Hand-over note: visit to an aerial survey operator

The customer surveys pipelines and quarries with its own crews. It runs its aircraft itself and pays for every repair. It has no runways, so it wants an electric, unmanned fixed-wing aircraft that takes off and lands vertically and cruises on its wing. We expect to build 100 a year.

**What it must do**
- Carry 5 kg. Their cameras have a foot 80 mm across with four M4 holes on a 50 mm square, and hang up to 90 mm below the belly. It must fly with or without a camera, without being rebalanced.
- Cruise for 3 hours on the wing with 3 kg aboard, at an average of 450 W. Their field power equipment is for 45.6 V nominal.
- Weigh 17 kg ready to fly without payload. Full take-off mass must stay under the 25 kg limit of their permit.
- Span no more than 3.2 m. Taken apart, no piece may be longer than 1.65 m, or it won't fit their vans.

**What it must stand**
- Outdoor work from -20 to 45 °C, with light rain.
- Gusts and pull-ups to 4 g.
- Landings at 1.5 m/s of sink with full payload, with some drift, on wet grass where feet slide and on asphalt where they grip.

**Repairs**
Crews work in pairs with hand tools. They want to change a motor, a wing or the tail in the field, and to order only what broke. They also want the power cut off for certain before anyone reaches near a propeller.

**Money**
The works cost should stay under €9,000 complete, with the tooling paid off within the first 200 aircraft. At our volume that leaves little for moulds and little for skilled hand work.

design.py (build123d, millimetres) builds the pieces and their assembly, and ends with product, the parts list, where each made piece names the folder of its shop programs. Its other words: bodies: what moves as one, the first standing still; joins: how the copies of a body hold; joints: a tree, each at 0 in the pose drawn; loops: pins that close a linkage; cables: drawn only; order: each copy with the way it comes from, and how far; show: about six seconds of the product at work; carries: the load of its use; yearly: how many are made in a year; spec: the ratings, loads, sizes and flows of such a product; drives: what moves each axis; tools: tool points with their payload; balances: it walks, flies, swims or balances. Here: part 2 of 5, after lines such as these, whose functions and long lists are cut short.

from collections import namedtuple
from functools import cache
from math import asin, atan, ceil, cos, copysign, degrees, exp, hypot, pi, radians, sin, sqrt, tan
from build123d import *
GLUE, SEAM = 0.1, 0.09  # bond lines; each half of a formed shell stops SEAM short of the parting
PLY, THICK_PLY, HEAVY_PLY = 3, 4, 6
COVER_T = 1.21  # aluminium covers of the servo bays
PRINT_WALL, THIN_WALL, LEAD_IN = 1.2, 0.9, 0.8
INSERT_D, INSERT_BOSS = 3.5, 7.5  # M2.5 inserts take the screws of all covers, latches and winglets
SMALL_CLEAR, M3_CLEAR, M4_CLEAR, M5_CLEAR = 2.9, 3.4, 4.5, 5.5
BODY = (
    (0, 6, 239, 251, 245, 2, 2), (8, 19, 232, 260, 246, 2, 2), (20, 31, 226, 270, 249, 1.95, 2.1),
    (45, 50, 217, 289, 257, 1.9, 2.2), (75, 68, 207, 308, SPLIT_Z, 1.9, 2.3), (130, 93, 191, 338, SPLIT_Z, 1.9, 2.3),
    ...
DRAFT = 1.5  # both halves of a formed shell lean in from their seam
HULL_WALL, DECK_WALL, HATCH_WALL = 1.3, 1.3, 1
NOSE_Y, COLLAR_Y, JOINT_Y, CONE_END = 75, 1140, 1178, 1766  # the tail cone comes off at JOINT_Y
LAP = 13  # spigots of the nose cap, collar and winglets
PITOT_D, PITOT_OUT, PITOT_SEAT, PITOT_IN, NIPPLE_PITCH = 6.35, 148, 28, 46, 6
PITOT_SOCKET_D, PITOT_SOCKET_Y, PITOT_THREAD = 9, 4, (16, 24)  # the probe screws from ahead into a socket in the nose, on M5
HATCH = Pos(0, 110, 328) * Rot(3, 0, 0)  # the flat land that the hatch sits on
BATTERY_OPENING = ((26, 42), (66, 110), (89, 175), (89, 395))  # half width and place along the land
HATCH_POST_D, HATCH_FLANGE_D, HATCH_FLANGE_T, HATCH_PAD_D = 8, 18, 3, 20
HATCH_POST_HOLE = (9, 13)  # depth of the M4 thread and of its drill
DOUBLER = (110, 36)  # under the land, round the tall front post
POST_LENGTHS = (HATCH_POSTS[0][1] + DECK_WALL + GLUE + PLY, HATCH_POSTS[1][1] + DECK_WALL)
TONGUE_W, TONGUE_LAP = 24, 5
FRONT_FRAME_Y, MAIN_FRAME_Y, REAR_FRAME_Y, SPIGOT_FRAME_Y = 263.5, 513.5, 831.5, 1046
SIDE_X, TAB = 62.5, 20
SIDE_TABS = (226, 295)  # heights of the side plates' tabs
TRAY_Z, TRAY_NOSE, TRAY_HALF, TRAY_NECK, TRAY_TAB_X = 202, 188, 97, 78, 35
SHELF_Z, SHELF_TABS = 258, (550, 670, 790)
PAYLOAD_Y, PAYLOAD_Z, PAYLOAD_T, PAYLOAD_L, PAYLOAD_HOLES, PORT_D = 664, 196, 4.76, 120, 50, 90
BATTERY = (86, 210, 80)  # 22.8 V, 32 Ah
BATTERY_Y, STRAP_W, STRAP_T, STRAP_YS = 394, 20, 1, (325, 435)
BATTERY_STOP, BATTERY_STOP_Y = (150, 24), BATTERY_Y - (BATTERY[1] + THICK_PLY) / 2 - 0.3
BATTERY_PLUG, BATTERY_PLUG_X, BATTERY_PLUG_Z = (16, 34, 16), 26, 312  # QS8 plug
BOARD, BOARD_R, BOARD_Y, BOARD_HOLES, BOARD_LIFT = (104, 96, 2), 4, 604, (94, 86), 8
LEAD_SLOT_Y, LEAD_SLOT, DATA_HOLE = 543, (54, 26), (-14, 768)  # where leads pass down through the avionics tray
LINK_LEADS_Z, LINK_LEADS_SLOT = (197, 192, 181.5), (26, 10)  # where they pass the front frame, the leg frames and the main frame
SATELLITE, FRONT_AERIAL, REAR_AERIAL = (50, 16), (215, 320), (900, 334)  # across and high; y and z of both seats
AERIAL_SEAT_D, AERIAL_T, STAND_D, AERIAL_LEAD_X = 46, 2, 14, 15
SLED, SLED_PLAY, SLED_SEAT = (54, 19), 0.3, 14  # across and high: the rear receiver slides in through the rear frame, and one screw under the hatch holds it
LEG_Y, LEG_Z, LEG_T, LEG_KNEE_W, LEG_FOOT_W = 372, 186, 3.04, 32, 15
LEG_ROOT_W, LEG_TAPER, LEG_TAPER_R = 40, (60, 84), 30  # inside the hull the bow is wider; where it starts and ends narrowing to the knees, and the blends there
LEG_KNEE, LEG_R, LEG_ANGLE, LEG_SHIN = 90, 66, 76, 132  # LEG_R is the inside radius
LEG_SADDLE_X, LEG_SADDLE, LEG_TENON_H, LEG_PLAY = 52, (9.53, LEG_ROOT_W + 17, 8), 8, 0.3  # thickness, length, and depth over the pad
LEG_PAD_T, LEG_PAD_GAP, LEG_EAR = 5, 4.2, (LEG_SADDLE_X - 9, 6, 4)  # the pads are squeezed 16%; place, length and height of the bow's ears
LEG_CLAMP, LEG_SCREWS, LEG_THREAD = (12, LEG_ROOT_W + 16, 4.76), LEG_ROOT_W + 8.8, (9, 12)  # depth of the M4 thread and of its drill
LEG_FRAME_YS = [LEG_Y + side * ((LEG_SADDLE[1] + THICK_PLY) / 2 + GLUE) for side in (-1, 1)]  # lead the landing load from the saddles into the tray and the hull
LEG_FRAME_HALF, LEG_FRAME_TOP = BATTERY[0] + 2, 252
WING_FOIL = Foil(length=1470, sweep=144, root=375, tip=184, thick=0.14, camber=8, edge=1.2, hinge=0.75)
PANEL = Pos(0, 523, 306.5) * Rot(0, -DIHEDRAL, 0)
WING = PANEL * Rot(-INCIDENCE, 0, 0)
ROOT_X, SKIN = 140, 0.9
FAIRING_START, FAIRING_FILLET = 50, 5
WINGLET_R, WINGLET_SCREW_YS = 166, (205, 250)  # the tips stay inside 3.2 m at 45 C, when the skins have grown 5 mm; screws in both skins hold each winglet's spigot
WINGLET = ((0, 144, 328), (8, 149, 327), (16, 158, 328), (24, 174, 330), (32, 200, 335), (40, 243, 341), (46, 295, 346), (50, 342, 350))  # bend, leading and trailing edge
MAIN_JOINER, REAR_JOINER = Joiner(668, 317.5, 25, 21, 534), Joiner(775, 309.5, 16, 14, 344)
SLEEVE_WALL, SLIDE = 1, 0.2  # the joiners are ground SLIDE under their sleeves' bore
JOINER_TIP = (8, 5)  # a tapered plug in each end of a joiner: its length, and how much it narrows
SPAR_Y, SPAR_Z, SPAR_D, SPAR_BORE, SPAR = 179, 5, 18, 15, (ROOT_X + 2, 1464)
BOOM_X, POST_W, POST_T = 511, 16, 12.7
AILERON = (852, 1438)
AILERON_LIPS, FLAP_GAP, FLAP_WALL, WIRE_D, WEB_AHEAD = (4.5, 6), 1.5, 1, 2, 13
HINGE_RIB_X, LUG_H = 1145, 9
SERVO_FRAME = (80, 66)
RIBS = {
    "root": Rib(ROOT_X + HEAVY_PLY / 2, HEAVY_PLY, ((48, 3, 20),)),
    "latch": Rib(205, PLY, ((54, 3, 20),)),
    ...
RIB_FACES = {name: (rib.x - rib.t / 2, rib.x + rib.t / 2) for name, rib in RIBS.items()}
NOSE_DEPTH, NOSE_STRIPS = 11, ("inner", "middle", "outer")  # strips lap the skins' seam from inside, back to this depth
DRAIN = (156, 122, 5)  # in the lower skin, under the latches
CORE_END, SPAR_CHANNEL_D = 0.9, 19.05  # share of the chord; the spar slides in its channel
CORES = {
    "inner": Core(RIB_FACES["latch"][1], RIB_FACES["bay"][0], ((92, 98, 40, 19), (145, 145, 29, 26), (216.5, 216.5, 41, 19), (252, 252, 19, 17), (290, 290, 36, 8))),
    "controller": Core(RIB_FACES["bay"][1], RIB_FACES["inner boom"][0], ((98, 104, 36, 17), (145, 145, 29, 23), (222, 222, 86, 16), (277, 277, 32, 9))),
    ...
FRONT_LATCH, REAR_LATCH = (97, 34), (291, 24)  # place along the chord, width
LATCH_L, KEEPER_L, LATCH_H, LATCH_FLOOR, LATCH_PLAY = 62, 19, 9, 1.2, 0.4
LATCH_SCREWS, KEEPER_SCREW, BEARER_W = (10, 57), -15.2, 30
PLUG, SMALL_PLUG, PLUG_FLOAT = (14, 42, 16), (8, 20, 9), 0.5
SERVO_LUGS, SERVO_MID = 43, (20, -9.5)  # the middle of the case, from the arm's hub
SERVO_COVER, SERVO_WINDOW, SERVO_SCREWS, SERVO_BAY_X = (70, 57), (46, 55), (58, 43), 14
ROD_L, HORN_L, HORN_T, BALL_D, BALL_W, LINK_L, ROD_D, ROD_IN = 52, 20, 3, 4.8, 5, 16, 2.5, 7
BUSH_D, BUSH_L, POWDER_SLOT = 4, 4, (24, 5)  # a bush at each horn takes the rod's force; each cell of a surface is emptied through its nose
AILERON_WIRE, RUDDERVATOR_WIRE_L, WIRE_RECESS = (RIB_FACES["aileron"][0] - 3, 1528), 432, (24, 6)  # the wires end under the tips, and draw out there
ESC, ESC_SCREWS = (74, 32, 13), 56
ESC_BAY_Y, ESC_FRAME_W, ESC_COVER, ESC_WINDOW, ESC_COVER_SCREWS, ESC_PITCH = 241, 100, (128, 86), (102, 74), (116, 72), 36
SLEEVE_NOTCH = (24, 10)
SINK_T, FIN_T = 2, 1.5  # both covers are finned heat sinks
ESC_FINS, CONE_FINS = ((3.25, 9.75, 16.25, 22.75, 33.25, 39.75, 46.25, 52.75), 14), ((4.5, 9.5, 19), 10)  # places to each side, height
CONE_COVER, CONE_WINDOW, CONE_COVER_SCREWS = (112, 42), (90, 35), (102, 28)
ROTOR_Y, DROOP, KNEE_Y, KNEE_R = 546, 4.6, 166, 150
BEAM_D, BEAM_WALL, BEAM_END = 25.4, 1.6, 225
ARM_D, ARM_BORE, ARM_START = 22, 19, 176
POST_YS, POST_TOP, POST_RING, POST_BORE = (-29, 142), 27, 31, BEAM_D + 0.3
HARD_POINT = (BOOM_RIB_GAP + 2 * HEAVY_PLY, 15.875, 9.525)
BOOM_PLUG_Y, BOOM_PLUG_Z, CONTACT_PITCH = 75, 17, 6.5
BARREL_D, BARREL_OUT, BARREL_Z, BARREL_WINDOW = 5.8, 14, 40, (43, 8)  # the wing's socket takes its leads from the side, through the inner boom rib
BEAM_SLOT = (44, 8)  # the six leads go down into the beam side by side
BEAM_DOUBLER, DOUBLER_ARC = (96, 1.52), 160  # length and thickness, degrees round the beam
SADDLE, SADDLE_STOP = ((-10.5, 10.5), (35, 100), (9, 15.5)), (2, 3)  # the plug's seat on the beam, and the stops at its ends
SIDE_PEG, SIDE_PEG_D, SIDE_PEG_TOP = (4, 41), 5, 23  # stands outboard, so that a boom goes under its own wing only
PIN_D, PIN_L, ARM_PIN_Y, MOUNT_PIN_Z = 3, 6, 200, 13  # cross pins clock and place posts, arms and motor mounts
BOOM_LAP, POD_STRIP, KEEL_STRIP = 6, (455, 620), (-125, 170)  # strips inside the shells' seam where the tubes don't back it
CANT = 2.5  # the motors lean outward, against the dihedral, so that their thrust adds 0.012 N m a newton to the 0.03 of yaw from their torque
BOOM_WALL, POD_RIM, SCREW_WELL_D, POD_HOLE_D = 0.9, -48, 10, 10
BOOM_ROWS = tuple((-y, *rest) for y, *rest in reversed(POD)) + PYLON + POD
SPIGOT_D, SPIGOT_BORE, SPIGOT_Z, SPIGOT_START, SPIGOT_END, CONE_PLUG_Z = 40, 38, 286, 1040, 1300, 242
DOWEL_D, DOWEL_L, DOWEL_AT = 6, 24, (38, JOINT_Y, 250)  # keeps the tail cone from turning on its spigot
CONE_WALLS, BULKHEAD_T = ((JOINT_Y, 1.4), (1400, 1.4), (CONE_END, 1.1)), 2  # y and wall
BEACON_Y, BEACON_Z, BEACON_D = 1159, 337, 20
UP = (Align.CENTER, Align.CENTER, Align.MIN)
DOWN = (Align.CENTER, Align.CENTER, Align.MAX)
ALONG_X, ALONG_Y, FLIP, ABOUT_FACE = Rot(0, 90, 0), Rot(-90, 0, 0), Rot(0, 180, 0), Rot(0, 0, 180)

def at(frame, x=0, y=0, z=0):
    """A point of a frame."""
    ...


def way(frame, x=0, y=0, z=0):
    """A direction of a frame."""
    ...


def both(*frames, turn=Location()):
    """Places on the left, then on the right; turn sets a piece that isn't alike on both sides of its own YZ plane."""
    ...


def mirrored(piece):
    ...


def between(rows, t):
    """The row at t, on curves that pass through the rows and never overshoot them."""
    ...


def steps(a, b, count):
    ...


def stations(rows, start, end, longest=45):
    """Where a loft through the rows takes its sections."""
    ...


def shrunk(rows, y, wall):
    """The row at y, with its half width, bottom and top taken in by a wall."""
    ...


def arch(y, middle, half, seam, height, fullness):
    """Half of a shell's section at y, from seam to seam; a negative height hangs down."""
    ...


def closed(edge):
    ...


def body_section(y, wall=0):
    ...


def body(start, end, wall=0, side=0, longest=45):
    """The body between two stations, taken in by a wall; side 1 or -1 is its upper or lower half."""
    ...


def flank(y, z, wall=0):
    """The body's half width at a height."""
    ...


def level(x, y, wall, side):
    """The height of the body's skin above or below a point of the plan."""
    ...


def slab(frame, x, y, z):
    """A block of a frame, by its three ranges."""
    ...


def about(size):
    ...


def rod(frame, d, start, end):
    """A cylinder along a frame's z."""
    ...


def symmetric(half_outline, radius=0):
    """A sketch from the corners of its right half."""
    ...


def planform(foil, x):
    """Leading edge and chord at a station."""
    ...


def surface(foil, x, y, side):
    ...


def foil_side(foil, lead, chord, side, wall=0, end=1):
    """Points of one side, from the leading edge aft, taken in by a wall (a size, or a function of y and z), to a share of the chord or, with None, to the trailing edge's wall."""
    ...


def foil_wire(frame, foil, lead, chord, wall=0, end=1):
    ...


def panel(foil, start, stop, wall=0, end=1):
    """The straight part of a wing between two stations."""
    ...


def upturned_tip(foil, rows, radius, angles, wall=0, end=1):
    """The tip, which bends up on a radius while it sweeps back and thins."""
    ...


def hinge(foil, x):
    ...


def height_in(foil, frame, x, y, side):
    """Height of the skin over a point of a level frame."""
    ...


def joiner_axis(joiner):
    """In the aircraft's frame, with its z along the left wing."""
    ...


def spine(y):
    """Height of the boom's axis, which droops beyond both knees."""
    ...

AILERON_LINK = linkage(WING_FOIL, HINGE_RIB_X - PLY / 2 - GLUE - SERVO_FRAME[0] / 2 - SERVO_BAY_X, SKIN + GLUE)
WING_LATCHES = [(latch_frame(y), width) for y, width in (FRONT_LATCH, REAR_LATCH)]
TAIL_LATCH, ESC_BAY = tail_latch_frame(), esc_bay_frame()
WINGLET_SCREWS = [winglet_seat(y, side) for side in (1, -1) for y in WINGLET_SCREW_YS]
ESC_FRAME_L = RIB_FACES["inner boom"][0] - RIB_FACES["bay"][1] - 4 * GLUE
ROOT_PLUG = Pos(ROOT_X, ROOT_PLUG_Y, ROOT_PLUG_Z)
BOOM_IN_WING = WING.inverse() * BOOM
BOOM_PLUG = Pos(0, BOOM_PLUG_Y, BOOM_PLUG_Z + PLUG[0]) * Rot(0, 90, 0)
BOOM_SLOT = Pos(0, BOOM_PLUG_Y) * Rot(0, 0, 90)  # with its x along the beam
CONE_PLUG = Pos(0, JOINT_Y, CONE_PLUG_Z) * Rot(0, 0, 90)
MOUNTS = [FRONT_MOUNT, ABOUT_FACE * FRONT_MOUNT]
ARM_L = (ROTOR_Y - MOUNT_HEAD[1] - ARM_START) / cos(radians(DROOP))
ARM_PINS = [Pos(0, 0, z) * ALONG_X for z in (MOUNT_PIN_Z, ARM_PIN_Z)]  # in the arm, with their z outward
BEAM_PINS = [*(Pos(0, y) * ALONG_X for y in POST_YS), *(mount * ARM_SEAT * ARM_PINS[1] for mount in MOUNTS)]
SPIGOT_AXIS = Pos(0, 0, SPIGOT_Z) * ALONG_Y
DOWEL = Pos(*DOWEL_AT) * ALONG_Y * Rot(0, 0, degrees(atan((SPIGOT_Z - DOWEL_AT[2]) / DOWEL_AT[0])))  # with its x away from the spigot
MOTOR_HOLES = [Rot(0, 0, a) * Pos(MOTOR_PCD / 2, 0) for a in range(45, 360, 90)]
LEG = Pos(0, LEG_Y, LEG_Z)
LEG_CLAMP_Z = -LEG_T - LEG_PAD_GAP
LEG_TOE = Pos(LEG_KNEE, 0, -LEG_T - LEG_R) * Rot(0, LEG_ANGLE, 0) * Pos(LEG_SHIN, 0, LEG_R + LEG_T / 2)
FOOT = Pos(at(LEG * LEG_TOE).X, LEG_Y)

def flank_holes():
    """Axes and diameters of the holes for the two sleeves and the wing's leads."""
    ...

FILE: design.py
def make_hatch_tongue():
    """Bonded in the hatch's nose; it hooks under the land."""
    edge, under = BATTERY_OPENING[0][1], -DECK_WALL - 0.15
    with BuildPart() as tongue:
        with BuildSketch(Plane.YZ):
            Polygon((edge - TONGUE_LAP, under - 2.5), (edge + 16, under - 2.5), (edge + 16, 30), (edge + 1, 30), (edge + 1, under),
                    (edge - TONGUE_LAP + 1.5, under), (edge - TONGUE_LAP, under - 0.8), align=None)
        extrude(amount=TONGUE_W / 2, both=True)
        add(slab(Location(), about(TONGUE_W - 5), (edge + 3.5, edge + 20), (under, 10)), mode=Mode.SUBTRACT)
        add(HATCH.inverse() * body(NOSE_Y, 220, HATCH_WALL + GLUE), mode=Mode.INTERSECT)
    return tongue.part


def make_post_doubler():
    with BuildPart() as doubler:
        with BuildSketch():
            RectangleRounded(*DOUBLER, 4)
            Circle(HATCH_POST_D / 2 + GLUE, mode=Mode.SUBTRACT)
        extrude(amount=PLY)
    return doubler.part


def hatch_post(length):
    """Its flange is bonded under the land."""
    with BuildPart() as post:
        Cylinder(HATCH_FLANGE_D / 2, HATCH_FLANGE_T, align=DOWN)
        Cylinder(HATCH_POST_D / 2, length, align=UP)
        chamfer(post.edges().group_by(Axis.Z)[-1], 0.4)
        with Locations((0, 0, length)):
            Hole(2, HATCH_POST_HOLE[0])  # M4
            Hole(1.65, HATCH_POST_HOLE[1])
    return post.part


def make_front_hatch_post():
    return hatch_post(POST_LENGTHS[0])


def make_rear_hatch_post():
    return hatch_post(POST_LENGTHS[1])


def make_nose_cap():
    lap = DECK_WALL + GLUE
    with BuildPart() as cap:
        add(body(0, NOSE_Y, longest=4))
        add(body(NOSE_Y - 2, NOSE_Y + LAP, lap))
        walls = ((8, 3), (24, PRINT_WALL), (NOSE_Y - 16, PRINT_WALL), (NOSE_Y - 2, lap + PRINT_WALL), (NOSE_Y + LAP + 1, lap + PRINT_WALL))
        add(Solid.make_loft([body_section(y, *between(walls, y)) for y in steps(walls[0][0], walls[-1][0], 12)]), mode=Mode.SUBTRACT)
        axis = Pos(0, 0, BODY[0][4]) * ALONG_Y
        add(rod(axis, PITOT_SOCKET_D + 5, PITOT_SOCKET_Y, PITOT_SEAT))
        add([rod(axis, PITOT_D + 0.3, -1, PITOT_SEAT), rod(axis, PITOT_SOCKET_D + 2 * GLUE, PITOT_SOCKET_Y - 0.3, PITOT_SEAT + 2)], mode=Mode.SUBTRACT)
    return cap.part


def tube(d, bore, length):
    with BuildPart() as piece:
        with BuildSketch():
            Circle(d / 2)
            Circle(bore / 2, mode=Mode.SUBTRACT)
        extrude(amount=length)
    return piece.part


def joiner_tip(joiner):
    """Leads a joiner into its sleeve, and keeps the tube's end from splintering."""
    length, taper = JOINER_TIP
    with BuildPart() as tip:
        Cone((joiner.d - SLIDE) / 2 - GLUE, (joiner.d - SLIDE - taper) / 2, length, align=UP)
        Cylinder(joiner.bore / 2 - GLUE, length, align=DOWN)
        chamfer(tip.edges().group_by(Axis.Z)[0], 0.5)
        Hole(joiner.bore / 2 - 3)
    return tip.part


def make_main_joiner_tip():
    return joiner_tip(MAIN_JOINER)


def make_rear_joiner_tip():
    return joiner_tip(REAR_JOINER)


def latch_boss(frame, width, start, end):
    return slab(frame, (start - 1.5, end + 1.5), about(width + 4), (-LATCH_H - 1.5, 6))


def latch_cuts(frame, width, start, end, screws):
    """A latch's pocket, and the inserts' holes under it."""
    return [slab(frame, (start - LATCH_PLAY, end + LATCH_PLAY), about(width + 2 * LATCH_PLAY), (-LATCH_H, 10)),
            *(rod(frame * Pos(x, 0), INSERT_D, -LATCH_H - 6, -1) for x in screws)]


def screw_bosses(frame, screws):
    return [rod(frame * Pos(x, 0), INSERT_BOSS, -LATCH_H - 5, -LATCH_H) for x in screws]


def plug_window(frame, size, start, end, grow=GLUE):
    return slab(frame, (start, end), about(size[1] + 2 * grow), about(size[2] + 2 * grow))


def make_tail_collar():
    """Closes the body, and carries the spigot, the dowel, the plug and the latches' keepers."""
    lap, width = DECK_WALL + GLUE, REAR_LATCH[1]
    latches = both(TAIL_LATCH, turn=ABOUT_FACE)
    with BuildPart() as room:
        add([body(COLLAR_Y + 3, JOINT_Y - BULKHEAD_T, PRINT_WALL), body(COLLAR_Y - LAP - 1, COLLAR_Y + 4, lap + PRINT_WALL)])
        for frame in latches:
            add([latch_boss(frame, width, -KEEPER_L, 3), *screw_bosses(frame, [KEEPER_SCREW])], mode=Mode.SUBTRACT)
        add([rod(SPIGOT_AXIS, SPIGOT_D + 4, JOINT_Y - 12, JOINT_Y), rod(DOWEL, DOWEL_D + 6, -DOWEL_L / 2 - 2, 1),
             plug_window(CONE_PLUG, PLUG, -8, 1, 1.6)], mode=Mode.SUBTRACT)
    with BuildPart() as collar:
        add([body(COLLAR_Y, JOINT_Y), body(COLLAR_Y - LAP, COLLAR_Y + 2, lap)])
        add(room.part, mode=Mode.SUBTRACT)
        with Locations((0, BEACON_Y, BEACON_Z)):
            Cylinder(BEACON_D / 2 + 1, 5, align=DOWN)
            Hole(4 + GLUE, 6)
        add([rod(SPIGOT_AXIS, SPIGOT_D + 2 * GLUE, COLLAR_Y, JOINT_Y + 1), rod(DOWEL, DOWEL_D + 2 * GLUE, -DOWEL_L / 2, 1),
             plug_window(CONE_PLUG, PLUG, -20, 1)], mode=Mode.SUBTRACT)
        for frame in latches:
            add(latch_cuts(frame, width, -KEEPER_L, 3, [KEEPER_SCREW]), mode=Mode.SUBTRACT)
    return collar.part


def fairing_section(x):
    """The wing's section, swelling into a fillet where it nears the body."""
    def swell(y, z):
        p = at(WING, x, y, z)
        fade = sin(min((ROOT_X - x) / 25, 1) * pi / 2) ** 2
        return -fade * 2 * FAIRING_FILLET / (1 + exp((p.X - flank(p.Y, p.Z)) / 7))

    return foil_wire(Pos(x, 0, 0), WING_FOIL, *planform(WING_FOIL, x), swell)


@cache
def make_left_root_fairing():
    into_wing = WING.inverse()
    sleeves = [(into_wing * joiner_axis(j), j.d + 2 * SLEEVE_WALL) for j in (MAIN_JOINER, REAR_JOINER)]
    with BuildPart() as room:
        add(panel(WING_FOIL, FAIRING_START - 1, ROOT_X - PRINT_WALL, THIN_WALL, 0.95))
        for frame, width in WING_LATCHES:
            add([latch_boss(frame, width, -KEEPER_L, 3), *screw_bosses(frame, [KEEPER_SCREW])], mode=Mode.SUBTRACT)
        add([rod(axis, d + 3, ROOT_X - 14, ROOT_X + 2) for axis, d in sleeves], mode=Mode.SUBTRACT)
        add(plug_window(ROOT_PLUG, PLUG, -8, 1, 1.6), mode=Mode.SUBTRACT)
    with BuildPart() as fairing:
        add(Solid.make_loft([fairing_section(x) for x in steps(FAIRING_START, ROOT_X, 10)]))
        add(room.part, mode=Mode.SUBTRACT)
        add(into_wing * body(450, 960, -GLUE, 1), mode=Mode.SUBTRACT)
        add([rod(axis, d + 2 * GLUE, ROOT_X - 20, ROOT_X + 2) for axis, d in sleeves], mode=Mode.SUBTRACT)
        add(plug_window(ROOT_PLUG, PLUG, -20, 1), mode=Mode.SUBTRACT)
        for frame, width in WING_LATCHES:
            add(latch_cuts(frame, width, -KEEPER_L, 3, [KEEPER_SCREW]), mode=Mode.SUBTRACT)
    return fairing.part


def make_right_root_fairing():
    return mirrored(make_left_root_fairing())


# Frames, side plates and trays slot into each other, and are bonded into the shells
def land_z(y):
    """Height of the land's underside."""
    return HATCH.position.Z + (y - HATCH.position.Y) * tan(radians(HATCH.orientation.X)) - DECK_WALL - 2 * GLUE


def frame_blank(y, thickness=PLY):
    """The body's inside at a frame's smaller face, cut off under the land."""
    smaller = min((y - thickness / 2, y + thickness / 2), key=lambda face: between(BODY, face)[0])
    with BuildSketch() as blank:
        add(Plane.XZ.offset(-smaller).to_local_coords(Face(body_section(smaller, DECK_WALL + 1.5 * GLUE))))
        with Locations((0, land_z(y - thickness / 2))):
            Rectangle(400, 200, align=(Align.CENTER, Align.MIN), mode=Mode.SUBTRACT)
    return blank.sketch


def side_tab_slots():
    with BuildSketch() as slots:
        with Locations(*((side * SIDE_X, z) for side in (-1, 1) for z in SIDE_TABS)):
            Rectangle(PLY + 2 * GLUE, TAB + 2 * GLUE)
    return slots.sketch


def make_front_frame():
    with BuildPart() as frame:
        with BuildSketch(Plane.XZ):
            add(frame_blank(FRONT_FRAME_Y))
            add(symmetric(((TRAY_NECK + GLUE, TRAY_Z - GLUE), (TRAY_NECK + GLUE, TRAY_Z + 12), (102, 245), (102, 285), (82, 322), (82, 400))), mode=Mode.SUBTRACT)
            with Locations((0, TRAY_Z)):  # under the arming leads
                RectangleRounded(LINK_LEADS_SLOT[0], 2 * (TRAY_Z - LINK_LEADS_Z[0]) + LINK_LEADS_SLOT[1], 4, mode=Mode.SUBTRACT)
        extrude(amount=PLY / 2, both=True)
    return frame.part


def leg_frame(y):
    with BuildPart() as frame:
        with BuildSketch(Plane.XZ):
            add(frame_blank(y, THICK_PLY))
            add(symmetric(((LEG_FRAME_HALF, TRAY_Z - GLUE), (LEG_FRAME_HALF, LEG_FRAME_TOP), (200, LEG_FRAME_TOP), (200, 400))), mode=Mode.SUBTRACT)
            with Locations((0, LINK_LEADS_Z[1])):
                SlotOverall(*LINK_LEADS_SLOT, mode=Mode.SUBTRACT)
            with Locations((-LEG_SADDLE_X, LEG_Z), (LEG_SADDLE_X, LEG_Z)):
                Rectangle(LEG_SADDLE[0] + 2 * GLUE, LEG_TENON_H + 2 * GLUE, mode=Mode.SUBTRACT)
        extrude(amount=THICK_PLY / 2, both=True)
    return frame.part


def make_front_leg_frame():
    return leg_frame(LEG_FRAME_YS[0])


def make_rear_leg_frame():
    return leg_frame(LEG_FRAME_YS[1])


def make_main_frame():
    with BuildPart() as frame:
        with BuildSketch(Plane.XZ):
            add(frame_blank(MAIN_FRAME_Y))
            add(side_tab_slots(), mode=Mode.SUBTRACT)
            for side in (-1, 1):
                with Locations((side * TRAY_TAB_X, TRAY_Z + THICK_PLY / 2)):
                    Rectangle(TAB + 2 * GLUE, THICK_PLY + 2 * GLUE, mode=Mode.SUBTRACT)
                with Locations((side * BATTERY_PLUG_X, BATTERY_PLUG_Z)):
                    Rectangle(BATTERY_PLUG[1] + 2 * GLUE, BATTERY_PLUG[2] + 2 * GLUE, mode=Mode.SUBTRACT)
                with Locations((side * 94, 262)):
                    SlotOverall(86, 38, rotation=90, mode=Mode.SUBTRACT)
            with Locations((0, 232), (0, 276)):
                SlotOverall(96, 30, mode=Mode.SUBTRACT)
            with Locations((0, 183)):
                SlotOverall(80, 16, mode=Mode.SUBTRACT)
        extrude(amount=PLY / 2, both=True)
    return frame.part


def make_rear_frame():
    with BuildPart() as frame:
        with BuildSketch(Plane.XZ):
            add(frame_blank(REAR_FRAME_Y))
            add(side_tab_slots(), mode=Mode.SUBTRACT)
            with Locations((0, SHELF_Z - GLUE)):
                RectangleRounded(96, 62, 8, align=(Align.CENTER, Align.MIN), mode=Mode.SUBTRACT)
            with Locations((0, REAR_AERIAL[1] - AERIAL_T - GLUE)):
                Rectangle(SLED[0] + 2 * SLED_PLAY, SLED[1] + SLED_PLAY, align=(Align.CENTER, Align.MIN), mode=Mode.SUBTRACT)
            with Locations((0, 224)):
                SlotOverall(90, 44, mode=Mode.SUBTRACT)
        extrude(amount=PLY / 2, both=True)
    return frame.part


def make_spigot_frame():
    """Holds the front end of the tail's spigot; the leads pass above and below it."""
    with BuildPart() as frame:
        with BuildSketch(Plane.XZ):
            add(frame_blank(SPIGOT_FRAME_Y))
            with Locations((0, SPIGOT_Z)):
                Circle(SPIGOT_D / 2 + 1.5 * GLUE, mode=Mode.SUBTRACT)
            with Locations((0, 240)):
                SlotOverall(76, 26, mode=Mode.SUBTRACT)
            with Locations((0, 322)):
                SlotOverall(30, 14, mode=Mode.SUBTRACT)
        extrude(amount=PLY / 2, both=True)
    return frame.part


def make_side_plate():
    """Carries both sleeves, the avionics tray and the payload plate."""
    front, rear = MAIN_FRAME_Y + PLY / 2 + GLUE, REAR_FRAME_Y - PLY / 2 - GLUE
    edge = lambda side: [(y, min(level(SIDE_X + PLY / 2, y, DECK_WALL + 0.5, side), land_z(front))) for y in steps(front, rear, 8)]
    with BuildPart() as plate:
        with BuildSketch(Plane.YZ):
            Polygon(*edge(-1), *reversed(edge(1)), align=None)
            with Locations(*((y, z) for y in (front, rear) for z in SIDE_TABS)):
                Rectangle(2 * (PLY + GLUE), TAB)
            for axis, d in flank_holes():
                with Locations((axis.position.Y, axis.position.Z)):
                    Circle((d - GLUE) / 2, mode=Mode.SUBTRACT)
            with Locations(*((y, SHELF_Z + PLY / 2) for y in SHELF_TABS)):
                Rectangle(TAB + 2 * GLUE, PLY + 2 * GLUE, mode=Mode.SUBTRACT)
            with Locations(*((PAYLOAD_Y + side * (PAYLOAD_L - TAB) / 2, PAYLOAD_Z + PAYLOAD_T / 2) for side in (-1, 1))):
                Rectangle(TAB + 2 * GLUE, PAYLOAD_T + 2 * GLUE, mode=Mode.SUBTRACT)
            with Locations((568, 226), (668, 226), (768, 226)):
                SlotOverall(84, 38, mode=Mode.SUBTRACT)
            with Locations((585, 303)):
                SlotOverall(104, 56, mode=Mode.SUBTRACT)
        extrude(amount=PLY / 2, both=True)
    return plate.part


def make_battery_tray():
    """Its tongue runs on into the nose, under the aerial stand and over the arming mount."""
    front, rear = FRONT_FRAME_Y + PLY / 2 + GLUE, MAIN_FRAME_Y - PLY / 2 - GLUE
    with BuildPart() as tray:
        with BuildSketch():
            add(symmetric(((30, TRAY_NOSE), (TRAY_NECK, front - 12), (TRAY_NECK, front), (TRAY_HALF, front), (TRAY_HALF, rear))))
            with Locations((-TRAY_TAB_X, rear), (TRAY_TAB_X, rear)):
                Rectangle(TAB, 2 * (PLY + GLUE))
            with Locations(*((side * (BATTERY[0] + 1.5), y) for side in (-1, 1) for y in STRAP_YS)):
                Rectangle(3, STRAP_W + 0.4, mode=Mode.SUBTRACT)
            with Locations(*((side * TRAY_HALF, y) for side in (-1, 1) for y in LEG_FRAME_YS)):
                Rectangle(2 * (TRAY_HALF - LEG_FRAME_HALF + GLUE), THICK_PLY + 2 * GLUE, mode=Mode.SUBTRACT)
            with Locations(*((side * TRAY_TAB_X, BATTERY_STOP_Y) for side in (-1, 1))):
                Rectangle(2 * (TAB + GLUE), THICK_PLY + 2 * GLUE, mode=Mode.SUBTRACT)
            with Locations(*((side * 42, y) for side in (-1, 1) for y in (320, LEG_Y, 424, 474))):
                SlotOverall(62, 28, mode=Mode.SUBTRACT)
        extrude(amount=THICK_PLY)
    return tray.part


def make_battery_stop():
    """The packs stand against it, which also sets the balance."""
    with BuildPart() as stop:
        with BuildSketch(Plane.XZ) as outline:
            Rectangle(*BATTERY_STOP, align=(Align.CENTER, Align.MIN))
            fillet(outline.vertices().group_by(Axis.Y)[-1], 8)
            with GridLocations(2 * TRAY_TAB_X, 1, 2, 1):
                Rectangle(2 * TAB, THICK_PLY, align=(Align.CENTER, Align.MAX))
        extrude(amount=THICK_PLY / 2, both=True)
    return stop.part


def make_avionics_tray():
    half, front, rear = SIDE_X - PLY / 2 - GLUE, MAIN_FRAME_Y + PLY / 2 + GLUE, REAR_FRAME_Y - PLY / 2 - GLUE
    with BuildPart() as tray:
        with BuildSketch():
            add(symmetric(((half, front), (half, rear))))
            with Locations(*((side * half, y) for side in (-1, 1) for y in SHELF_TABS)):
                Rectangle(2 * (PLY + GLUE), TAB)
            with Locations(DATA_HOLE):
                Circle(6, mode=Mode.SUBTRACT)
            with Locations((0, LEAD_SLOT_Y)):
                RectangleRounded(*LEAD_SLOT, 4, mode=Mode.SUBTRACT)
            with Locations((0, BOARD_Y)):
                with GridLocations(*BOARD_HOLES, 2, 2):
                    Circle(M3_CLEAR / 2, mode=Mode.SUBTRACT)
                RectangleRounded(BOARD_HOLES[0] - 14, BOARD_HOLES[1] - 20, 12, mode=Mode.SUBTRACT)  # airs the board from below
        extrude(amount=PLY)
    return tray.part


def make_payload_plate():
    half = SIDE_X - PLY / 2 - GLUE
    with BuildPart() as plate:
        with BuildSketch():
            Rectangle(2 * half, PAYLOAD_L)
            with GridLocations(2 * half, PAYLOAD_L - TAB, 2, 2):
                Rectangle(2 * (PLY + GLUE), TAB)
            Circle(20, mode=Mode.SUBTRACT)  # for the payload's lead
            with PolarLocations(66, 4):  # four arms are left, one to each tab
                RectangleRounded(60, 60, 10, mode=Mode.SUBTRACT)
            with GridLocations(PAYLOAD_HOLES, PAYLOAD_HOLES, 2, 2):
                Circle(2, mode=Mode.SUBTRACT)  # M4
        extrude(amount=PAYLOAD_T)
    return plate.part

def make_leg_saddle():
    """Stands astride the bow, with a tenon in each leg frame."""
    thickness, length, depth = LEG_SADDLE
    with BuildPart() as saddle:
        with BuildSketch(Plane.YZ):
            with Locations((0, LEG_CLAMP_Z)):
                Rectangle(length, LEG_PAD_GAP + depth - LEG_CLAMP_Z, align=(Align.CENTER, Align.MIN))
            Rectangle(length + 2 * (THICK_PLY + GLUE), LEG_TENON_H)
            with Locations((0, LEG_PAD_GAP)):
                RectangleRounded(LEG_ROOT_W + 2 * LEG_PLAY, 30, 1, align=(Align.CENTER, Align.MAX), mode=Mode.SUBTRACT)
        extrude(amount=thickness / 2, both=True)
        with Locations(*(Pos(0, side * LEG_SCREWS / 2, LEG_CLAMP_Z) * FLIP for side in (-1, 1))):
            Hole(2, LEG_THREAD[0])  # M4
            Hole(1.65, LEG_THREAD[1])
    return saddle.part


def make_leg_clamp():
    """Screwed home on its saddle, it squeezes both pads onto the bow."""
    with BuildPart() as clamp:
        with BuildSketch():
            RectangleRounded(*LEG_CLAMP[:2], 3)
            with GridLocations(1, LEG_SCREWS, 1, 2):
                Circle(M4_CLEAR / 2, mode=Mode.SUBTRACT)
            Circle(1.5, mode=Mode.SUBTRACT)  # M3
        extrude(amount=LEG_CLAMP[2])
    return clamp.part


def make_leg_pad():
    with BuildPart() as pad:
        with BuildSketch():
            Rectangle(LEG_SADDLE[0], LEG_ROOT_W - 2)
        extrude(amount=LEG_PAD_T)
    return pad.part


def leg_middle():
    """The flat middle of the bow, in plan. It is widest through the saddles and has no holes; four ears between the saddles place it sideways."""
    (place, length, height), (start, end) = LEG_EAR, LEG_TAPER
    edge = ((LEG_KNEE, LEG_KNEE_W / 2), (end, LEG_KNEE_W / 2), (start, LEG_ROOT_W / 2))
    with BuildSketch() as middle:
        add(symmetric((*((x, -y) for x, y in reversed(edge)), *edge)))
        fillet(middle.vertices().filter_by(lambda v: abs(v.X) < end + GLUE), LEG_TAPER_R)
        with GridLocations(2 * place, 1, 2, 1):
            RectangleRounded(length, LEG_ROOT_W + 2 * height, 1)
        fillet(middle.vertices().filter_by(lambda v: abs(v.X) < LEG_SADDLE_X and abs(v.Y) < LEG_ROOT_W / 2 + GLUE), 2)
    return middle.sketch


def make_leg_bow():
    with BuildPart() as bow:
        with BuildSketch(Plane.YZ.offset(LEG_KNEE)):
            Rectangle(LEG_KNEE_W, LEG_T, align=(Align.CENTER, Align.MAX))
        revolve(axis=Axis((LEG_KNEE, 0, -LEG_T - LEG_R), (0, 1, 0)), revolution_arc=LEG_ANGLE)
        for along, width in ((-LEG_SHIN, LEG_KNEE_W), (0, LEG_FOOT_W)):
            with BuildSketch(Plane(LEG_TOE * Pos(along, 0) * Plane.YZ.location)):
                Rectangle(width, LEG_T)
        loft()
        mirror(about=Plane.YZ)
        extrude(leg_middle(), amount=LEG_T, dir=(0, 0, -1))
    return bow.part


def make_foot():
    toe = FOOT.inverse() * LEG * LEG_TOE
    with BuildPart() as foot:
        with BuildSketch():
            with Locations((1, 0)):
                RectangleRounded(14, LEG_FOOT_W + 7, 4)
        with BuildSketch(Plane.XY.offset(13)):
            with Locations((at(toe, -9).X, 0)):
                RectangleRounded(LEG_T + 3.5, LEG_FOOT_W + 5, 2)
        loft()
        add(slab(toe, (-20, GLUE), about(LEG_FOOT_W + 1.6), about(LEG_T + 2 * GLUE)), mode=Mode.SUBTRACT)
    return foot.part


# ---------------------------------------------------------------- wing
def skin_openings(side):
    """What is routed out of the upper or lower skin, in plan."""
    plan = lambda frame: (frame.position.X, frame.position.Y)
    with BuildSketch() as openings:
        with Locations((sum(AILERON) / 2, AILERON_LINK.hinge.position.Y - AILERON_LIPS[side < 0])):
            RectangleRounded(AILERON[1] - AILERON[0] + 2 * FLAP_GAP, 90, 1.7, align=(Align.CENTER, Align.MIN))
        if side > 0:
            for frame, width in WING_LATCHES:
                with Locations(plan(frame * Pos(LATCH_L / 2 - 3, 0))):
                    RectangleRounded(LATCH_L + 7.2, width + 1.2, 1.7)
            with Locations(*(plan(BOOM_IN_WING * Pos(0, y, 50)) for y in POST_YS)):
                Circle(SCREW_WELL_D / 2)
        else:
            with Locations(plan(AILERON_LINK.bay)):
                RectangleRounded(SERVO_COVER[0] + 1, SERVO_COVER[1] + 1, 4.5)
            with Locations(plan(ESC_BAY)):
                RectangleRounded(ESC_COVER[0] + 2, ESC_COVER[1] + 2, 1.7)
            with Locations(DRAIN[:2]):
                Circle(DRAIN[2] / 2)
            with Locations(plan(BOOM_IN_WING * Pos(*SIDE_PEG, 18))):
                Circle(SIDE_PEG_D / 2 + 1)
            for y, length in (*((y, POST_T) for y in POST_YS), (BOOM_PLUG_Y, PLUG[1] + 2 * SADDLE_STOP[0])):
                with Locations(plan(BOOM_IN_WING * Pos(0, y, 18))):
                    RectangleRounded(POST_W + 2, length + 3, 1.7)
    return openings.sketch


@cache
def wing_skin(side):
    """The two skins meet on the chord plane, over the nose strips and on a fillet of adhesive 15 wide in the trailing edge."""
    with BuildPart() as skin:
        add(panel(WING_FOIL, ROOT_X + GLUE, WING_FOIL.length - GLUE))
        split(bisect_by=Plane.XY.offset(side * SEAM), keep=Keep.TOP if side > 0 else Keep.BOTTOM)
        add(panel(WING_FOIL, ROOT_X - 1, WING_FOIL.length + 1, SKIN, None), mode=Mode.SUBTRACT)
        extrude(skin_openings(side), amount=50, both=True, mode=Mode.SUBTRACT)
        add([rod(seat, SMALL_CLEAR, -3, 3) for seat in WINGLET_SCREWS], mode=Mode.SUBTRACT)
    return skin.part


def make_left_upper_skin():
    return wing_skin(1)


def make_left_lower_skin():
    return wing_skin(-1)


def make_right_upper_skin():
    return mirrored(wing_skin(1))


def make_right_lower_skin():
    return mirrored(wing_skin(-1))


def on_rib(frame):
    """A frame of the wing, as a place in a rib's sketch."""
    across = way(frame, y=1)
    return Pos(frame.position.Y, frame.position.Z) * Rot(0, 0, degrees(atan(across.Z / across.Y)))


def rib(name):
    x, thickness, holes = RIBS[name]
    pivot, outer_face = hinge(WING_FOIL, x), RIB_FACES[name][1]
    with BuildPart() as piece:
        with BuildSketch(Plane.YZ):
            add(Plane.YZ.to_local_coords(Face(foil_wire(Location(), WING_FOIL, *planform(WING_FOIL, outer_face), SKIN + 1.5 * GLUE, CORE_END))))
            if name not in ("root", "tip"):
                with Locations((planform(WING_FOIL, outer_face)[0] + NOSE_DEPTH + GLUE, 0)):
                    Rectangle(60, 60, align=(Align.MAX, Align.CENTER), mode=Mode.SUBTRACT)
            with Locations((SPAR_Y, SPAR_Z)):
                Circle(SPAR_D / 2 + GLUE, mode=Mode.SUBTRACT)
            for y, z, d in holes:
                with Locations((y, z)):
                    Circle(d / 2, mode=Mode.SUBTRACT)
            for joiner in (j for j in (MAIN_JOINER, REAR_JOINER) if x < j.reach):
                centre = at(WING.inverse(), x, joiner.y, joiner.z)
                with Locations((centre.Y, centre.Z)):
                    Circle(joiner.d / 2 + SLEEVE_WALL + 1.5 * GLUE, mode=Mode.SUBTRACT)
            if name == "inner boom":
                with Locations(on_rib(BOOM_IN_WING * Pos(0, BOOM_PLUG_Y, BARREL_Z))):
                    SlotOverall(*BARREL_WINDOW, mode=Mode.SUBTRACT)
            elif x < BOOM_X:  # the plug, or its leads
                with Locations(on_rib(ROOT_PLUG)):
                    if name == "root":
                        Rectangle(PLUG[1] + 2 * GLUE, PLUG[2] + 2 * GLUE, mode=Mode.SUBTRACT)
                    else:
                        RectangleRounded(PLUG[1], PLUG[2] + 2, 4, mode=Mode.SUBTRACT)
            if name in ("root", "latch"):
                for frame, width in WING_LATCHES:
                    with Locations(on_rib(frame) * Pos(0, -LATCH_H - THICK_PLY / 2)):
                        Rectangle(BEARER_W + 2 * GLUE, THICK_PLY + 2 * GLUE, mode=Mode.SUBTRACT)
                        if name == "root":
                            with Locations((0, THICK_PLY / 2 - GLUE)):
                                Rectangle(max(width + 2 * LATCH_PLAY, BEARER_W + 2 * GLUE), 20, align=(Align.CENTER, Align.MIN), mode=Mode.SUBTRACT)
            if "boom" in name:
                with Locations(*(on_rib(BOOM_IN_WING * Pos(0, y, POST_TOP + HARD_POINT[2] / 2)) for y in POST_YS)):
                    Rectangle(HARD_POINT[1] + 2 * GLUE, HARD_POINT[2] + 2 * GLUE, mode=Mode.SUBTRACT)
            with Locations(on_rib(pivot)):
                if AILERON[0] < x < AILERON[1]:  # ends at the rear web
                    with Locations((-WEB_AHEAD - PLY - GLUE, 0)):
                        Rectangle(120, 60, align=(Align.MIN, Align.CENTER), mode=Mode.SUBTRACT)
                if name == "hinge":
                    with Locations((-WEB_AHEAD, 0)):
                        SlotCenterToCenter(2 * WEB_AHEAD, LUG_H)
                if name in ("aileron", "hinge", "tip"):
                    Circle(WIRE_D / 2 + 0.05, mode=Mode.SUBTRACT)
        extrude(amount=thickness / 2, both=True)
    return piece.part


def make_root_rib():
    return rib("root")


def make_latch_rib():
    return rib("latch")


def make_bay_rib():
    return rib("bay")


def make_inner_boom_rib():
    return rib("inner boom")


def make_outer_boom_rib():
    return rib("outer boom")


def make_aileron_rib():
    return rib("aileron")


def make_servo_rib():
    return rib("servo")


def make_hinge_rib():
    return rib("hinge")


def make_tip_rib():
    return rib("tip")


def behind_nose(depth):
    """The upright plane so far behind the leading edge; it faces aft."""
    return Plane((0, depth, 0), z_dir=(-WING_FOIL.sweep, WING_FOIL.length, 0))


@cache
def nose_strip(name):
    """Bonded to the ribs and cores; both skins are closed over it."""
    k = NOSE_STRIPS.index(name)
    start, end = steps(RIB_FACES["root"][1], RIB_FACES["tip"][0], len(NOSE_STRIPS))[k:k + 2]
    with BuildPart() as strip:
        add(panel(WING_FOIL, start + GLUE, end - GLUE, SKIN + GLUE, CORE_END))
        split(bisect_by=behind_nose(NOSE_DEPTH), keep=Keep.BOTTOM)
        add(panel(WING_FOIL, start - 1, end + 1, SKIN + GLUE + THIN_WALL, CORE_END), mode=Mode.SUBTRACT)
    return strip.part


def make_left_inner_nose_strip():
    return nose_strip("inner")


def make_right_inner_nose_strip():
    return mirrored(nose_strip("inner"))


def make_left_middle_nose_strip():
    return nose_strip("middle")


def make_right_middle_nose_strip():
    return mirrored(nose_strip("middle"))


def make_left_outer_nose_strip():
    return nose_strip("outer")


def make_right_outer_nose_strip():
    return mirrored(nose_strip("outer"))


def core_span(name):
    return CORES[name].start + GLUE, CORES[name].end - GLUE


def core_sections(name):
    """The inside of the skins at both ends of a core."""
    return [foil_wire(Pos(x, 0, 0), WING_FOIL, *planform(WING_FOIL, x), SKIN + 1.5 * GLUE, 0.96) for x in core_span(name)]


def core_outline(name):
    """In plan: from the nose strip to near the trailing edge, or to the rear web."""
    def edges(x):
        lead, chord = planform(WING_FOIL, x)
        rear = hinge(WING_FOIL, x).position.Y - WEB_AHEAD - PLY - 2 * GLUE if x > AILERON[0] - FLAP_GAP else lead + CORE_END * chord
        return (x, lead + NOSE_DEPTH + 2 * GLUE), (x, rear)

    inner, outer = map(edges, core_span(name))
    with BuildSketch() as outline:
        Polygon(inner[0], *outer, inner[1], align=None)
    return outline.sketch


@cache
def core(name):
    start, end = core_span(name)
    with BuildPart() as piece:
        add(Solid.make_loft(core_sections(name), ruled=True))
        for side in core_outline(name).edges().sort_by(Axis.Y)[::3]:
            split(bisect_by=Plane(side @ 0.5, z_dir=Vector(0, 0, 1).cross(side % 0.5)), keep=Keep.TOP)
        with BuildSketch(Plane.YZ.offset(start - 1)):
            with Locations((SPAR_Y, SPAR_Z - 20)):
                SlotCenterToCenter(40, SPAR_CHANNEL_D, rotation=90)
        extrude(amount=end - start + 2, mode=Mode.SUBTRACT)
        for inner, outer, width, roof in CORES[name].channels:
            with BuildSketch(Plane.XY.offset(roof)):
                with Locations(((start + end) / 2, (inner + outer) / 2)):
                    Rectangle(end - start + 40, width, rotation=degrees(atan((outer - inner) / (end - start))))
            extrude(amount=-50, mode=Mode.SUBTRACT)
    return piece.part


def make_left_inner_core():
    return core("inner")


def make_right_inner_core():
    return mirrored(core("inner"))


def make_left_controller_core():
    return core("controller")


def make_right_controller_core():
    return mirrored(core("controller"))


def make_left_middle_core():
    return core("middle")


def make_right_middle_core():
    return mirrored(core("middle"))


def make_left_aileron_core():
    return core("aileron")


def make_right_aileron_core():
    return mirrored(core("aileron"))


def make_left_servo_core():
    return core("servo")


def make_right_servo_core():
    return mirrored(core("servo"))


def make_left_tip_core():
    return core("tip")


def make_right_tip_core():
    return mirrored(core("tip"))


def make_rear_web():
    """Closes the wing ahead of the aileron; the hinge rib's lug comes through it."""
    ends = (AILERON[0] - FLAP_GAP + GLUE, AILERON[1] + FLAP_GAP - GLUE)
    y, z = AILERON_LINK.hinge.position.Y - WEB_AHEAD, AILERON_LINK.hinge.position.Z
    corner = lambda x, side: (x - HINGE_RIB_X, surface(WING_FOIL, x, y, side) - side * (SKIN + 1.5 * GLUE) - z)
    with BuildPart() as web:
        with BuildSketch(Plane.XZ):
            Polygon(corner(ends[0], -1), corner(ends[1], -1), corner(ends[1], 1), corner(ends[0], 1), align=None)
            Rectangle(PLY + 2 * GLUE, LUG_H + 2 * GLUE, mode=Mode.SUBTRACT)
        extrude(amount=PLY / 2, both=True)
    return web.part


def sleeve_stop(joiner):
    with BuildPart() as stop:
        with BuildSketch():
            Circle(joiner.d / 2 - GLUE)
            Circle(2, mode=Mode.SUBTRACT)  # lets the air out as the joiner goes in
        extrude(amount=PLY)
    return stop.part


def make_main_sleeve_stop():
    return sleeve_stop(MAIN_JOINER)


def make_rear_sleeve_stop():
    return sleeve_stop(REAR_JOINER)


def make_latch_bearer():
    with BuildPart() as bearer:
        with BuildSketch():
            with Locations((GLUE, 0)):
                Rectangle(RIBS["latch"][0] + PLY / 2 - ROOT_X, BEARER_W, align=(Align.MIN, Align.CENTER))
            with Locations(*((x, 0) for x in LATCH_SCREWS)):
                Circle(INSERT_D / 2, mode=Mode.SUBTRACT)
        extrude(amount=THICK_PLY)
    return bearer.part


def make_hard_point():
    """Lies in windows of both boom ribs; the boom's post is screwed up against it."""
    with BuildPart() as block:
        Box(*HARD_POINT, align=UP)
        Hole(M5_CLEAR / 2)
    return block.part


def screw_well(y):
    """Bonded between a hard point and the upper skin, so that no rain gets into the wing."""
    seat, outside = BOOM_IN_WING * Pos(0, y, POST_TOP + HARD_POINT[2]), SCREW_WELL_D + 2 * PRINT_WALL
    ahead, middle, behind = (height_in(WING_FOIL, seat, 0, dy, 1) for dy in (-outside / 2, 0, outside / 2))
    with BuildPart() as well:
        add(tube(outside, SCREW_WELL_D, 30))
        split(bisect_by=Plane((0, 0, middle - SKIN - 2 * GLUE), z_dir=(0, ahead - behind, outside)), keep=Keep.BOTTOM)
    return well.part


def make_front_screw_well():
    return screw_well(POST_YS[0])


def make_rear_screw_well():
    return screw_well(POST_YS[1])


def bay_frame(size, window, screws):
    with BuildPart() as frame:
        with BuildSketch():
            Rectangle(*size)
            RectangleRounded(*window, 2, mode=Mode.SUBTRACT)
            with GridLocations(*screws, 2, 2):
                Circle(INSERT_D / 2, mode=Mode.SUBTRACT)
        extrude(amount=THICK_PLY)
    return frame.part


def make_servo_frame():
    return bay_frame(SERVO_FRAME, SERVO_WINDOW, SERVO_SCREWS)


def make_controller_frame():
    """Its end is notched under the rear sleeve; with a notch in each end it serves both wings."""
    with BuildPart() as frame:
        add(bay_frame((ESC_FRAME_L, ESC_FRAME_W), ESC_WINDOW, ESC_COVER_SCREWS))
        with Locations((0, REAR_JOINER.y - PANEL.position.Y - ESC_BAY_Y)):
            with GridLocations(ESC_FRAME_L, 1, 2, 1):
                Box(*SLEEVE_NOTCH, THICK_PLY, align=UP, mode=Mode.SUBTRACT)
    return frame.part


SERVO_HOLES = [(SERVO_MID[0] - SERVO_BAY_X, side * SERVO_LUGS / 2) for side in (-1, 1)]
ESC_HOLES = [(i * ESC_SCREWS / 2, j * ESC_PITCH / 2) for j in (-1, 1) for i in (-1, 1)]
CONE_ESC_HOLES = [(i * ESC_SCREWS / 2, 0) for i in (-1, 1)]


def make_servo_cover():
    """Carries the servo, whose arm comes through the slot."""
    with BuildPart() as cover:
        with BuildSketch():
            RectangleRounded(*SERVO_COVER, 4)
            with GridLocations(*SERVO_SCREWS, 2, 2):
                Circle(SMALL_CLEAR / 2, mode=Mode.SUBTRACT)
            with Locations(*SERVO_HOLES):
                Circle(M3_CLEAR / 2, mode=Mode.SUBTRACT)
            with Locations((-SERVO_BAY_X, -SERVO_MID[1])):
                SlotOverall(22, HORN_T + 3, rotation=90, mode=Mode.SUBTRACT)
        extrude(amount=COVER_T / 2, both=True)
    return cover.part


def sink_section(width, fins):
    """Corners of a heat sink's profile, as (across, up); the fins hang down."""
    places, height = fins
    half = [corner for u in places for corner in ((u - FIN_T / 2, -SINK_T), (u - FIN_T / 2, -SINK_T - height), (u + FIN_T / 2, -SINK_T - height), (u + FIN_T / 2, -SINK_T))]
    half += [(width / 2, -SINK_T), (width / 2, 0)]
    return half + [(-u, z) for u, z in reversed(half)]


def heat_sink(plane, width, length, fins, screws, holes):
    with BuildPart() as sink:
        with BuildSketch(plane):
            Polygon(*sink_section(width, fins), align=None)
        extrude(amount=length / 2, both=True)
        with GridLocations(*screws, 2, 2):
            Hole(SMALL_CLEAR / 2)
        with Locations(*holes):
            Hole(M3_CLEAR / 2)
    return sink.part


def make_controller_cover():
    """Carries two lift controllers on heat paste, and gives their heat to the air under the wing; its fins lie along the flow."""
    return heat_sink(Plane.XZ, *ESC_COVER, ESC_FINS, ESC_COVER_SCREWS, ESC_HOLES)


def make_pusher_controller_cover():
    return heat_sink(Plane.YZ, *reversed(CONE_COVER), CONE_FINS, CONE_COVER_SCREWS, CONE_ESC_HOLES)


@cache
def make_left_winglet():
    x, lap = WING_FOIL.length, SKIN + GLUE
    section = lambda station, wall, end: Face(foil_wire(Pos(station, 0, 0), WING_FOIL, *planform(WING_FOIL, x), wall, end))
    with BuildPart() as winglet:
        add(upturned_tip(WING_FOIL, WINGLET, WINGLET_R, steps(0, WINGLET[-1][0], 14)))
        room = [(angle, lead + angle / 8, trail) for angle, lead, trail in WINGLET]
        pin = hinge(WING_FOIL, x) * ALONG_X
        add(upturned_tip(WING_FOIL, room, WINGLET_R, steps(0.6, 38, 12), THIN_WALL, 0.88) - rod(pin, WIRE_D + 3, 25, 90), mode=Mode.SUBTRACT)
        extrude(section(x - LAP, lap, 0.88), amount=LAP + 0.5, dir=(1, 0, 0))
        add(Solid.extrude(section(x - LAP + PRINT_WALL, lap + THIN_WALL, 0.86), (LAP + 2, 0, 0)) - [rod(seat, INSERT_BOSS, -6, 0) for seat in WINGLET_SCREWS], mode=Mode.SUBTRACT)
        for y, d in ((SPAR_Y, SPAR_D + 2 * GLUE), (225, 12)):  # the spar's end, and a way out for the powder
            add(rod(Pos(0, y, SPAR_Z + (y > SPAR_Y) * 3) * ALONG_X, d, x - LAP - 1, x - 2), mode=Mode.SUBTRACT)
        add(rod(pin, WIRE_D + 0.3, -LAP - 1, 90), mode=Mode.SUBTRACT)
        add([rod(seat, INSERT_D, -8, 0) for seat in WINGLET_SCREWS], mode=Mode.SUBTRACT)
    return winglet.part


def make_right_winglet():
    return mirrored(make_left_winglet())


def flap_section(foil, x, wall=0):
    """A control surface's section square to its hinge, with a nose that is round about the pin."""
    frame = hinge(foil, x)
    chord = (1 - foil.hinge) * planform(foil, x)[1]
    for _ in range(3):
        tip = at(frame, 0, chord)
        chord += sum(planform(foil, tip.X)) - tip.Y
    end = chord * (0.84 if wall else 1)
    upper, lower = ([at(frame, 0, y, height_in(foil, frame, 0, y, side) - side * wall) for y in steps(0, end, 3)] for side in (1, -1))
    nose = Edge.make_three_point_arc(lower[0], at(frame, 0, wall - height_in(foil, frame, 0, 0, 1)), upper[0])
    return Wire([nose, Edge.make_spline(upper), Edge.make_line(upper[-1], lower[-1]), Edge.make_spline(lower[::-1])])


def flap(foil, span, link, webs):
    """A hollow control surface with webs that turn on the hinge wire, and a horn; webs are (station, thickness)."""
    cut = lambda a, b, wall=0: Solid.make_loft([flap_section(foil, x, wall) for x in steps(a, b, 2)])
    webs = sorted([(span[0], 6), *webs, (link.hinge.position.X, HORN_T + 3), (span[1], 6)])
    axis, length = hinge(foil, span[0]), (hinge(foil, span[1]).position - hinge(foil, span[0]).position).length
    with BuildPart() as piece:
        add(cut(*span))
        add([cut(a + s / 2, b - t / 2, FLAP_WALL) for (a, s), (b, t) in zip(webs, webs[1:])], mode=Mode.SUBTRACT)
        with BuildSketch(Plane(link.horn * Plane.YZ.location)):
            Polygon((0.5, -2), (-3.4, 0.8 - HORN_L), (2.6, -2.3 - HORN_L), (22, -3), align=None)
        extrude(amount=HORN_T / 2, both=True)
        eye = link.rod * Pos((BALL_W + HORN_T) / 2, ROD_L) * ALONG_X
        add(rod(eye, 8, -HORN_T / 2, HORN_T / 2 + 1.6))
        add(rod(eye, 2.2, -5, 5), mode=Mode.SUBTRACT)
        with BuildSketch(Plane(eye * Pos(0, 0, HORN_T / 2))):
            RegularPolygon(2.1, 6, major_radius=False)  # holds the link's nut
        extrude(amount=2, mode=Mode.SUBTRACT)
        add([rod(axis * ALONG_X, WIRE_D + 0.3, -1, length + 1), rod(axis * Pos(0, 6.5) * ALONG_X, 4, -1, length + 1)], mode=Mode.SUBTRACT)  # wire, powder
        add([slab(hinge(foil, (a + b) / 2), about(POWDER_SLOT[0]), (-20, 0), about(POWDER_SLOT[1])) for (a, _), (b, _) in zip(webs, webs[1:])], mode=Mode.SUBTRACT)
        with BuildSketch(Plane(link.hinge * Plane.YZ.location)):
            with Locations((-10, 0)):
                SlotCenterToCenter(20, BUSH_D + GLUE)
        extrude(amount=BUSH_L / 2 + GLUE, both=True, mode=Mode.SUBTRACT)
    return piece.part


@cache
def make_left_aileron():
    with BuildPart() as aileron:
        add(flap(WING_FOIL, AILERON, AILERON_LINK, [(970, 1.2), (HINGE_RIB_X, PLY + 7), (1290, 1.2)]))
        add(slab(hinge(WING_FOIL, HINGE_RIB_X), about(PLY + 1), (-20, LUG_H / 2 + 1), (-7.2, 7.2)), mode=Mode.SUBTRACT)  # round the middle lug
    return aileron.part


def make_right_aileron():
    return mirrored(make_left_aileron())


def wire(length):
    with BuildPart() as piece:
        Cylinder(WIRE_D / 2, length, align=UP)
    return piece.part


AILERON_WIRE_L = AILERON_WIRE[1] - AILERON_WIRE[0]


def make_aileron_hinge_wire():
    return wire(AILERON_WIRE_L)


def make_ruddervator_hinge_wire():
    return wire(RUDDERVATOR_WIRE_L)


# ---------------------------------------------------------------- booms
def boom_arch(y, wall, side):
    """The boom's halves meet on its upright middle plane."""
    half, below, above, fullness = shrunk(BOOM_ROWS, y, wall)
    return Rot(0, 90, 0) * arch(y, -spine(y) - (above + below) / 2, (above - below) / 2, 0, side * half, fullness)


def boom_stations(wall):
    return stations(BOOM_ROWS, BOOM_ROWS[0][0] + wall, BOOM_ROWS[-1][0] - wall, 30)


def wing_seat():
    """What the wing takes from the top of the boom, with room to spare."""
    x = BOOM_X - 15
    points = [at(BOOM_IN_WING.inverse(), x, p.Y, p.Z) for p in foil_side(WING_FOIL, *planform(WING_FOIL, x), -1, -0.6)]
    under = [(p.Y, p.Z) for p in points]
    with BuildSketch(Plane.YZ) as seat:
        with BuildLine():
            Spline(*under)
            Polyline(under[-1], (under[-1][0], 60), (under[0][0], 60), under[0])
        make_face()
    return seat.sketch


@cache
def make_left_boom_shell():
    """Half of the boom with both pods; the pods are open below, round the motors."""
    form = lambda wall: Solid.make_loft([closed(boom_arch(y, wall, 1)) for y in boom_stations(wall)])
    with BuildPart() as shell:
        add(form(0))
        split(bisect_by=Plane.YZ.offset(SEAM), keep=Keep.TOP)
        add(form(BOOM_WALL), mode=Mode.SUBTRACT)
        split(bisect_by=Plane.XY.offset(POD_RIM), keep=Keep.TOP)
        extrude(wing_seat(), amount=30, both=True, mode=Mode.SUBTRACT)
        add([rod(mount * hole, POD_HOLE_D, 0, 30) for mount in MOUNTS for hole in MOTOR_HOLES], mode=Mode.SUBTRACT)
    return shell.part


def make_right_boom_shell():
    return mirrored(make_left_boom_shell())


def boom_strip(span, side):
    """Laps the seam of a boom's shells from inside, above (side 1) or below the tubes."""
    def section(y):
        arcs = []
        for wall in (BOOM_WALL + 1.5 * GLUE, BOOM_WALL + 1.5 * GLUE + THIN_WALL):
            half, below, above, n = shrunk(BOOM_ROWS, y, wall)
            crest = spine(y) + (above if side > 0 else below)
            fall = (above - below) / 2 * (1 - (1 - (BOOM_LAP / half) ** n) ** (1 / n)) + BOOM_LAP * tan(radians(DRAFT))
            arcs.append(Edge.make_three_point_arc((-BOOM_LAP, y, crest - side * fall), (0, y, crest), (BOOM_LAP, y, crest - side * fall)))
        return Wire([*arcs, *(Edge.make_line(arcs[0] @ t, arcs[1] @ t) for t in (0, 1))])

    with BuildPart() as strip:
        add(Solid.make_loft([section(y) for y in steps(*span, 14)]))
    return strip.part


def make_pod_strip():
    return boom_strip(POD_STRIP, 1)


def make_keel_strip():
    return boom_strip(KEEL_STRIP, -1)


@cache
def make_left_plug_saddle():
    """The seat of the boom's plug. Its bush places it in the beam's slot and guards the leads."""
    (slot_l, slot_w), (stop_t, stop_h) = BEAM_SLOT, SADDLE_STOP
    with BuildPart() as saddle:
        add(slab(Location(), *SADDLE))
        add(rod(ALONG_Y, BEAM_D + 2 * (BEAM_DOUBLER[1] + 2 * GLUE), 0, 2 * BOOM_PLUG_Y), mode=Mode.SUBTRACT)
        with BuildSketch(Plane(BOOM_SLOT).offset(SADDLE[2][1])):
            SlotOverall(slot_l - 4 * GLUE, slot_w - 4 * GLUE)
        extrude(amount=BEAM_D / 2 - BEAM_WALL - 1 - SADDLE[2][1])
        with Locations((*SIDE_PEG, SADDLE[2][1])):
            Cylinder(SIDE_PEG_D / 2, SIDE_PEG_TOP - SADDLE[2][1], align=UP)
        chamfer(saddle.edges().group_by(Axis.Z)[-1], LEAD_IN)
        add(slab(BOOM_SLOT, about(PLUG[1] + 2 * stop_t), about(PLUG[2] - 1), (SADDLE[2][1], BOOM_PLUG_Z + stop_h)))
        add(plug_window(BOOM_PLUG, PLUG, 0, PLUG[0] + GLUE), mode=Mode.SUBTRACT)
        with BuildSketch(Plane(BOOM_SLOT)):
            SlotOverall(slot_l - 4 * GLUE - 2 * THIN_WALL, slot_w - 4 * GLUE - 2 * THIN_WALL)
        extrude(amount=BEAM_D, mode=Mode.SUBTRACT)
    return saddle.part


def make_right_plug_saddle():
    return mirrored(make_left_plug_saddle())


def pin_hole(frame):
    """Through one wall of a tube."""
    return rod(frame, PIN_D + GLUE, 0, BEAM_D)


def make_boom_arm(turn):
    """Bought cut and drilled; the angle between its two pin holes cants the motor."""
    with BuildPart() as arm:
        add(tube(ARM_D, ARM_BORE, ARM_L))
        add([pin_hole(Rot(0, 0, turn * CANT) * ARM_PINS[0]), pin_hole(ARM_PINS[1])], mode=Mode.SUBTRACT)
    return arm.part


def make_boom_beam():
    """The bent tube that joins both arms."""
    with BuildPart() as beam:
        with BuildLine(Plane.YZ) as path:
            FilletPolyline(*((y, spine(y)) for y in (-BEAM_END, -KNEE_Y, KNEE_Y, BEAM_END)), radius=KNEE_R)
        with BuildSketch(Plane(path.line @ 0, z_dir=path.line % 0)):
            Circle(BEAM_D / 2)
            Circle(BEAM_D / 2 - BEAM_WALL, mode=Mode.SUBTRACT)
        sweep()
        with BuildSketch(Plane(BOOM_SLOT)):
            SlotOverall(*BEAM_SLOT)
        extrude(amount=BEAM_D, mode=Mode.SUBTRACT)
        add([pin_hole(place) for place in BEAM_PINS], mode=Mode.SUBTRACT)
    return beam.part


def make_beam_doubler():
    """Bonded over the beam's slot, it gives back more section than the slot takes."""
    inside, (length, thickness), (slot_l, slot_w) = BEAM_D / 2 + GLUE, BEAM_DOUBLER, BEAM_SLOT
    edge = sqrt(inside ** 2 - (slot_w / 2) ** 2)
    with BuildPart() as doubler:
        with BuildSketch(Plane(Rot(0, -DOUBLER_ARC / 2, 0) * Plane.YZ.location)):
            with Locations((0, inside)):
                Rectangle(length, thickness, align=(Align.CENTER, Align.MIN))
        revolve(axis=Axis.Y, revolution_arc=DOUBLER_ARC)
        for z in (edge - 1, edge + 3):  # the slot opens outward as the blank is rolled
            with BuildSketch(Plane.XY.offset(z)):
                SlotOverall(slot_l, slot_w * z / edge, rotation=90)
        loft(mode=Mode.SUBTRACT)
    return doubler.part
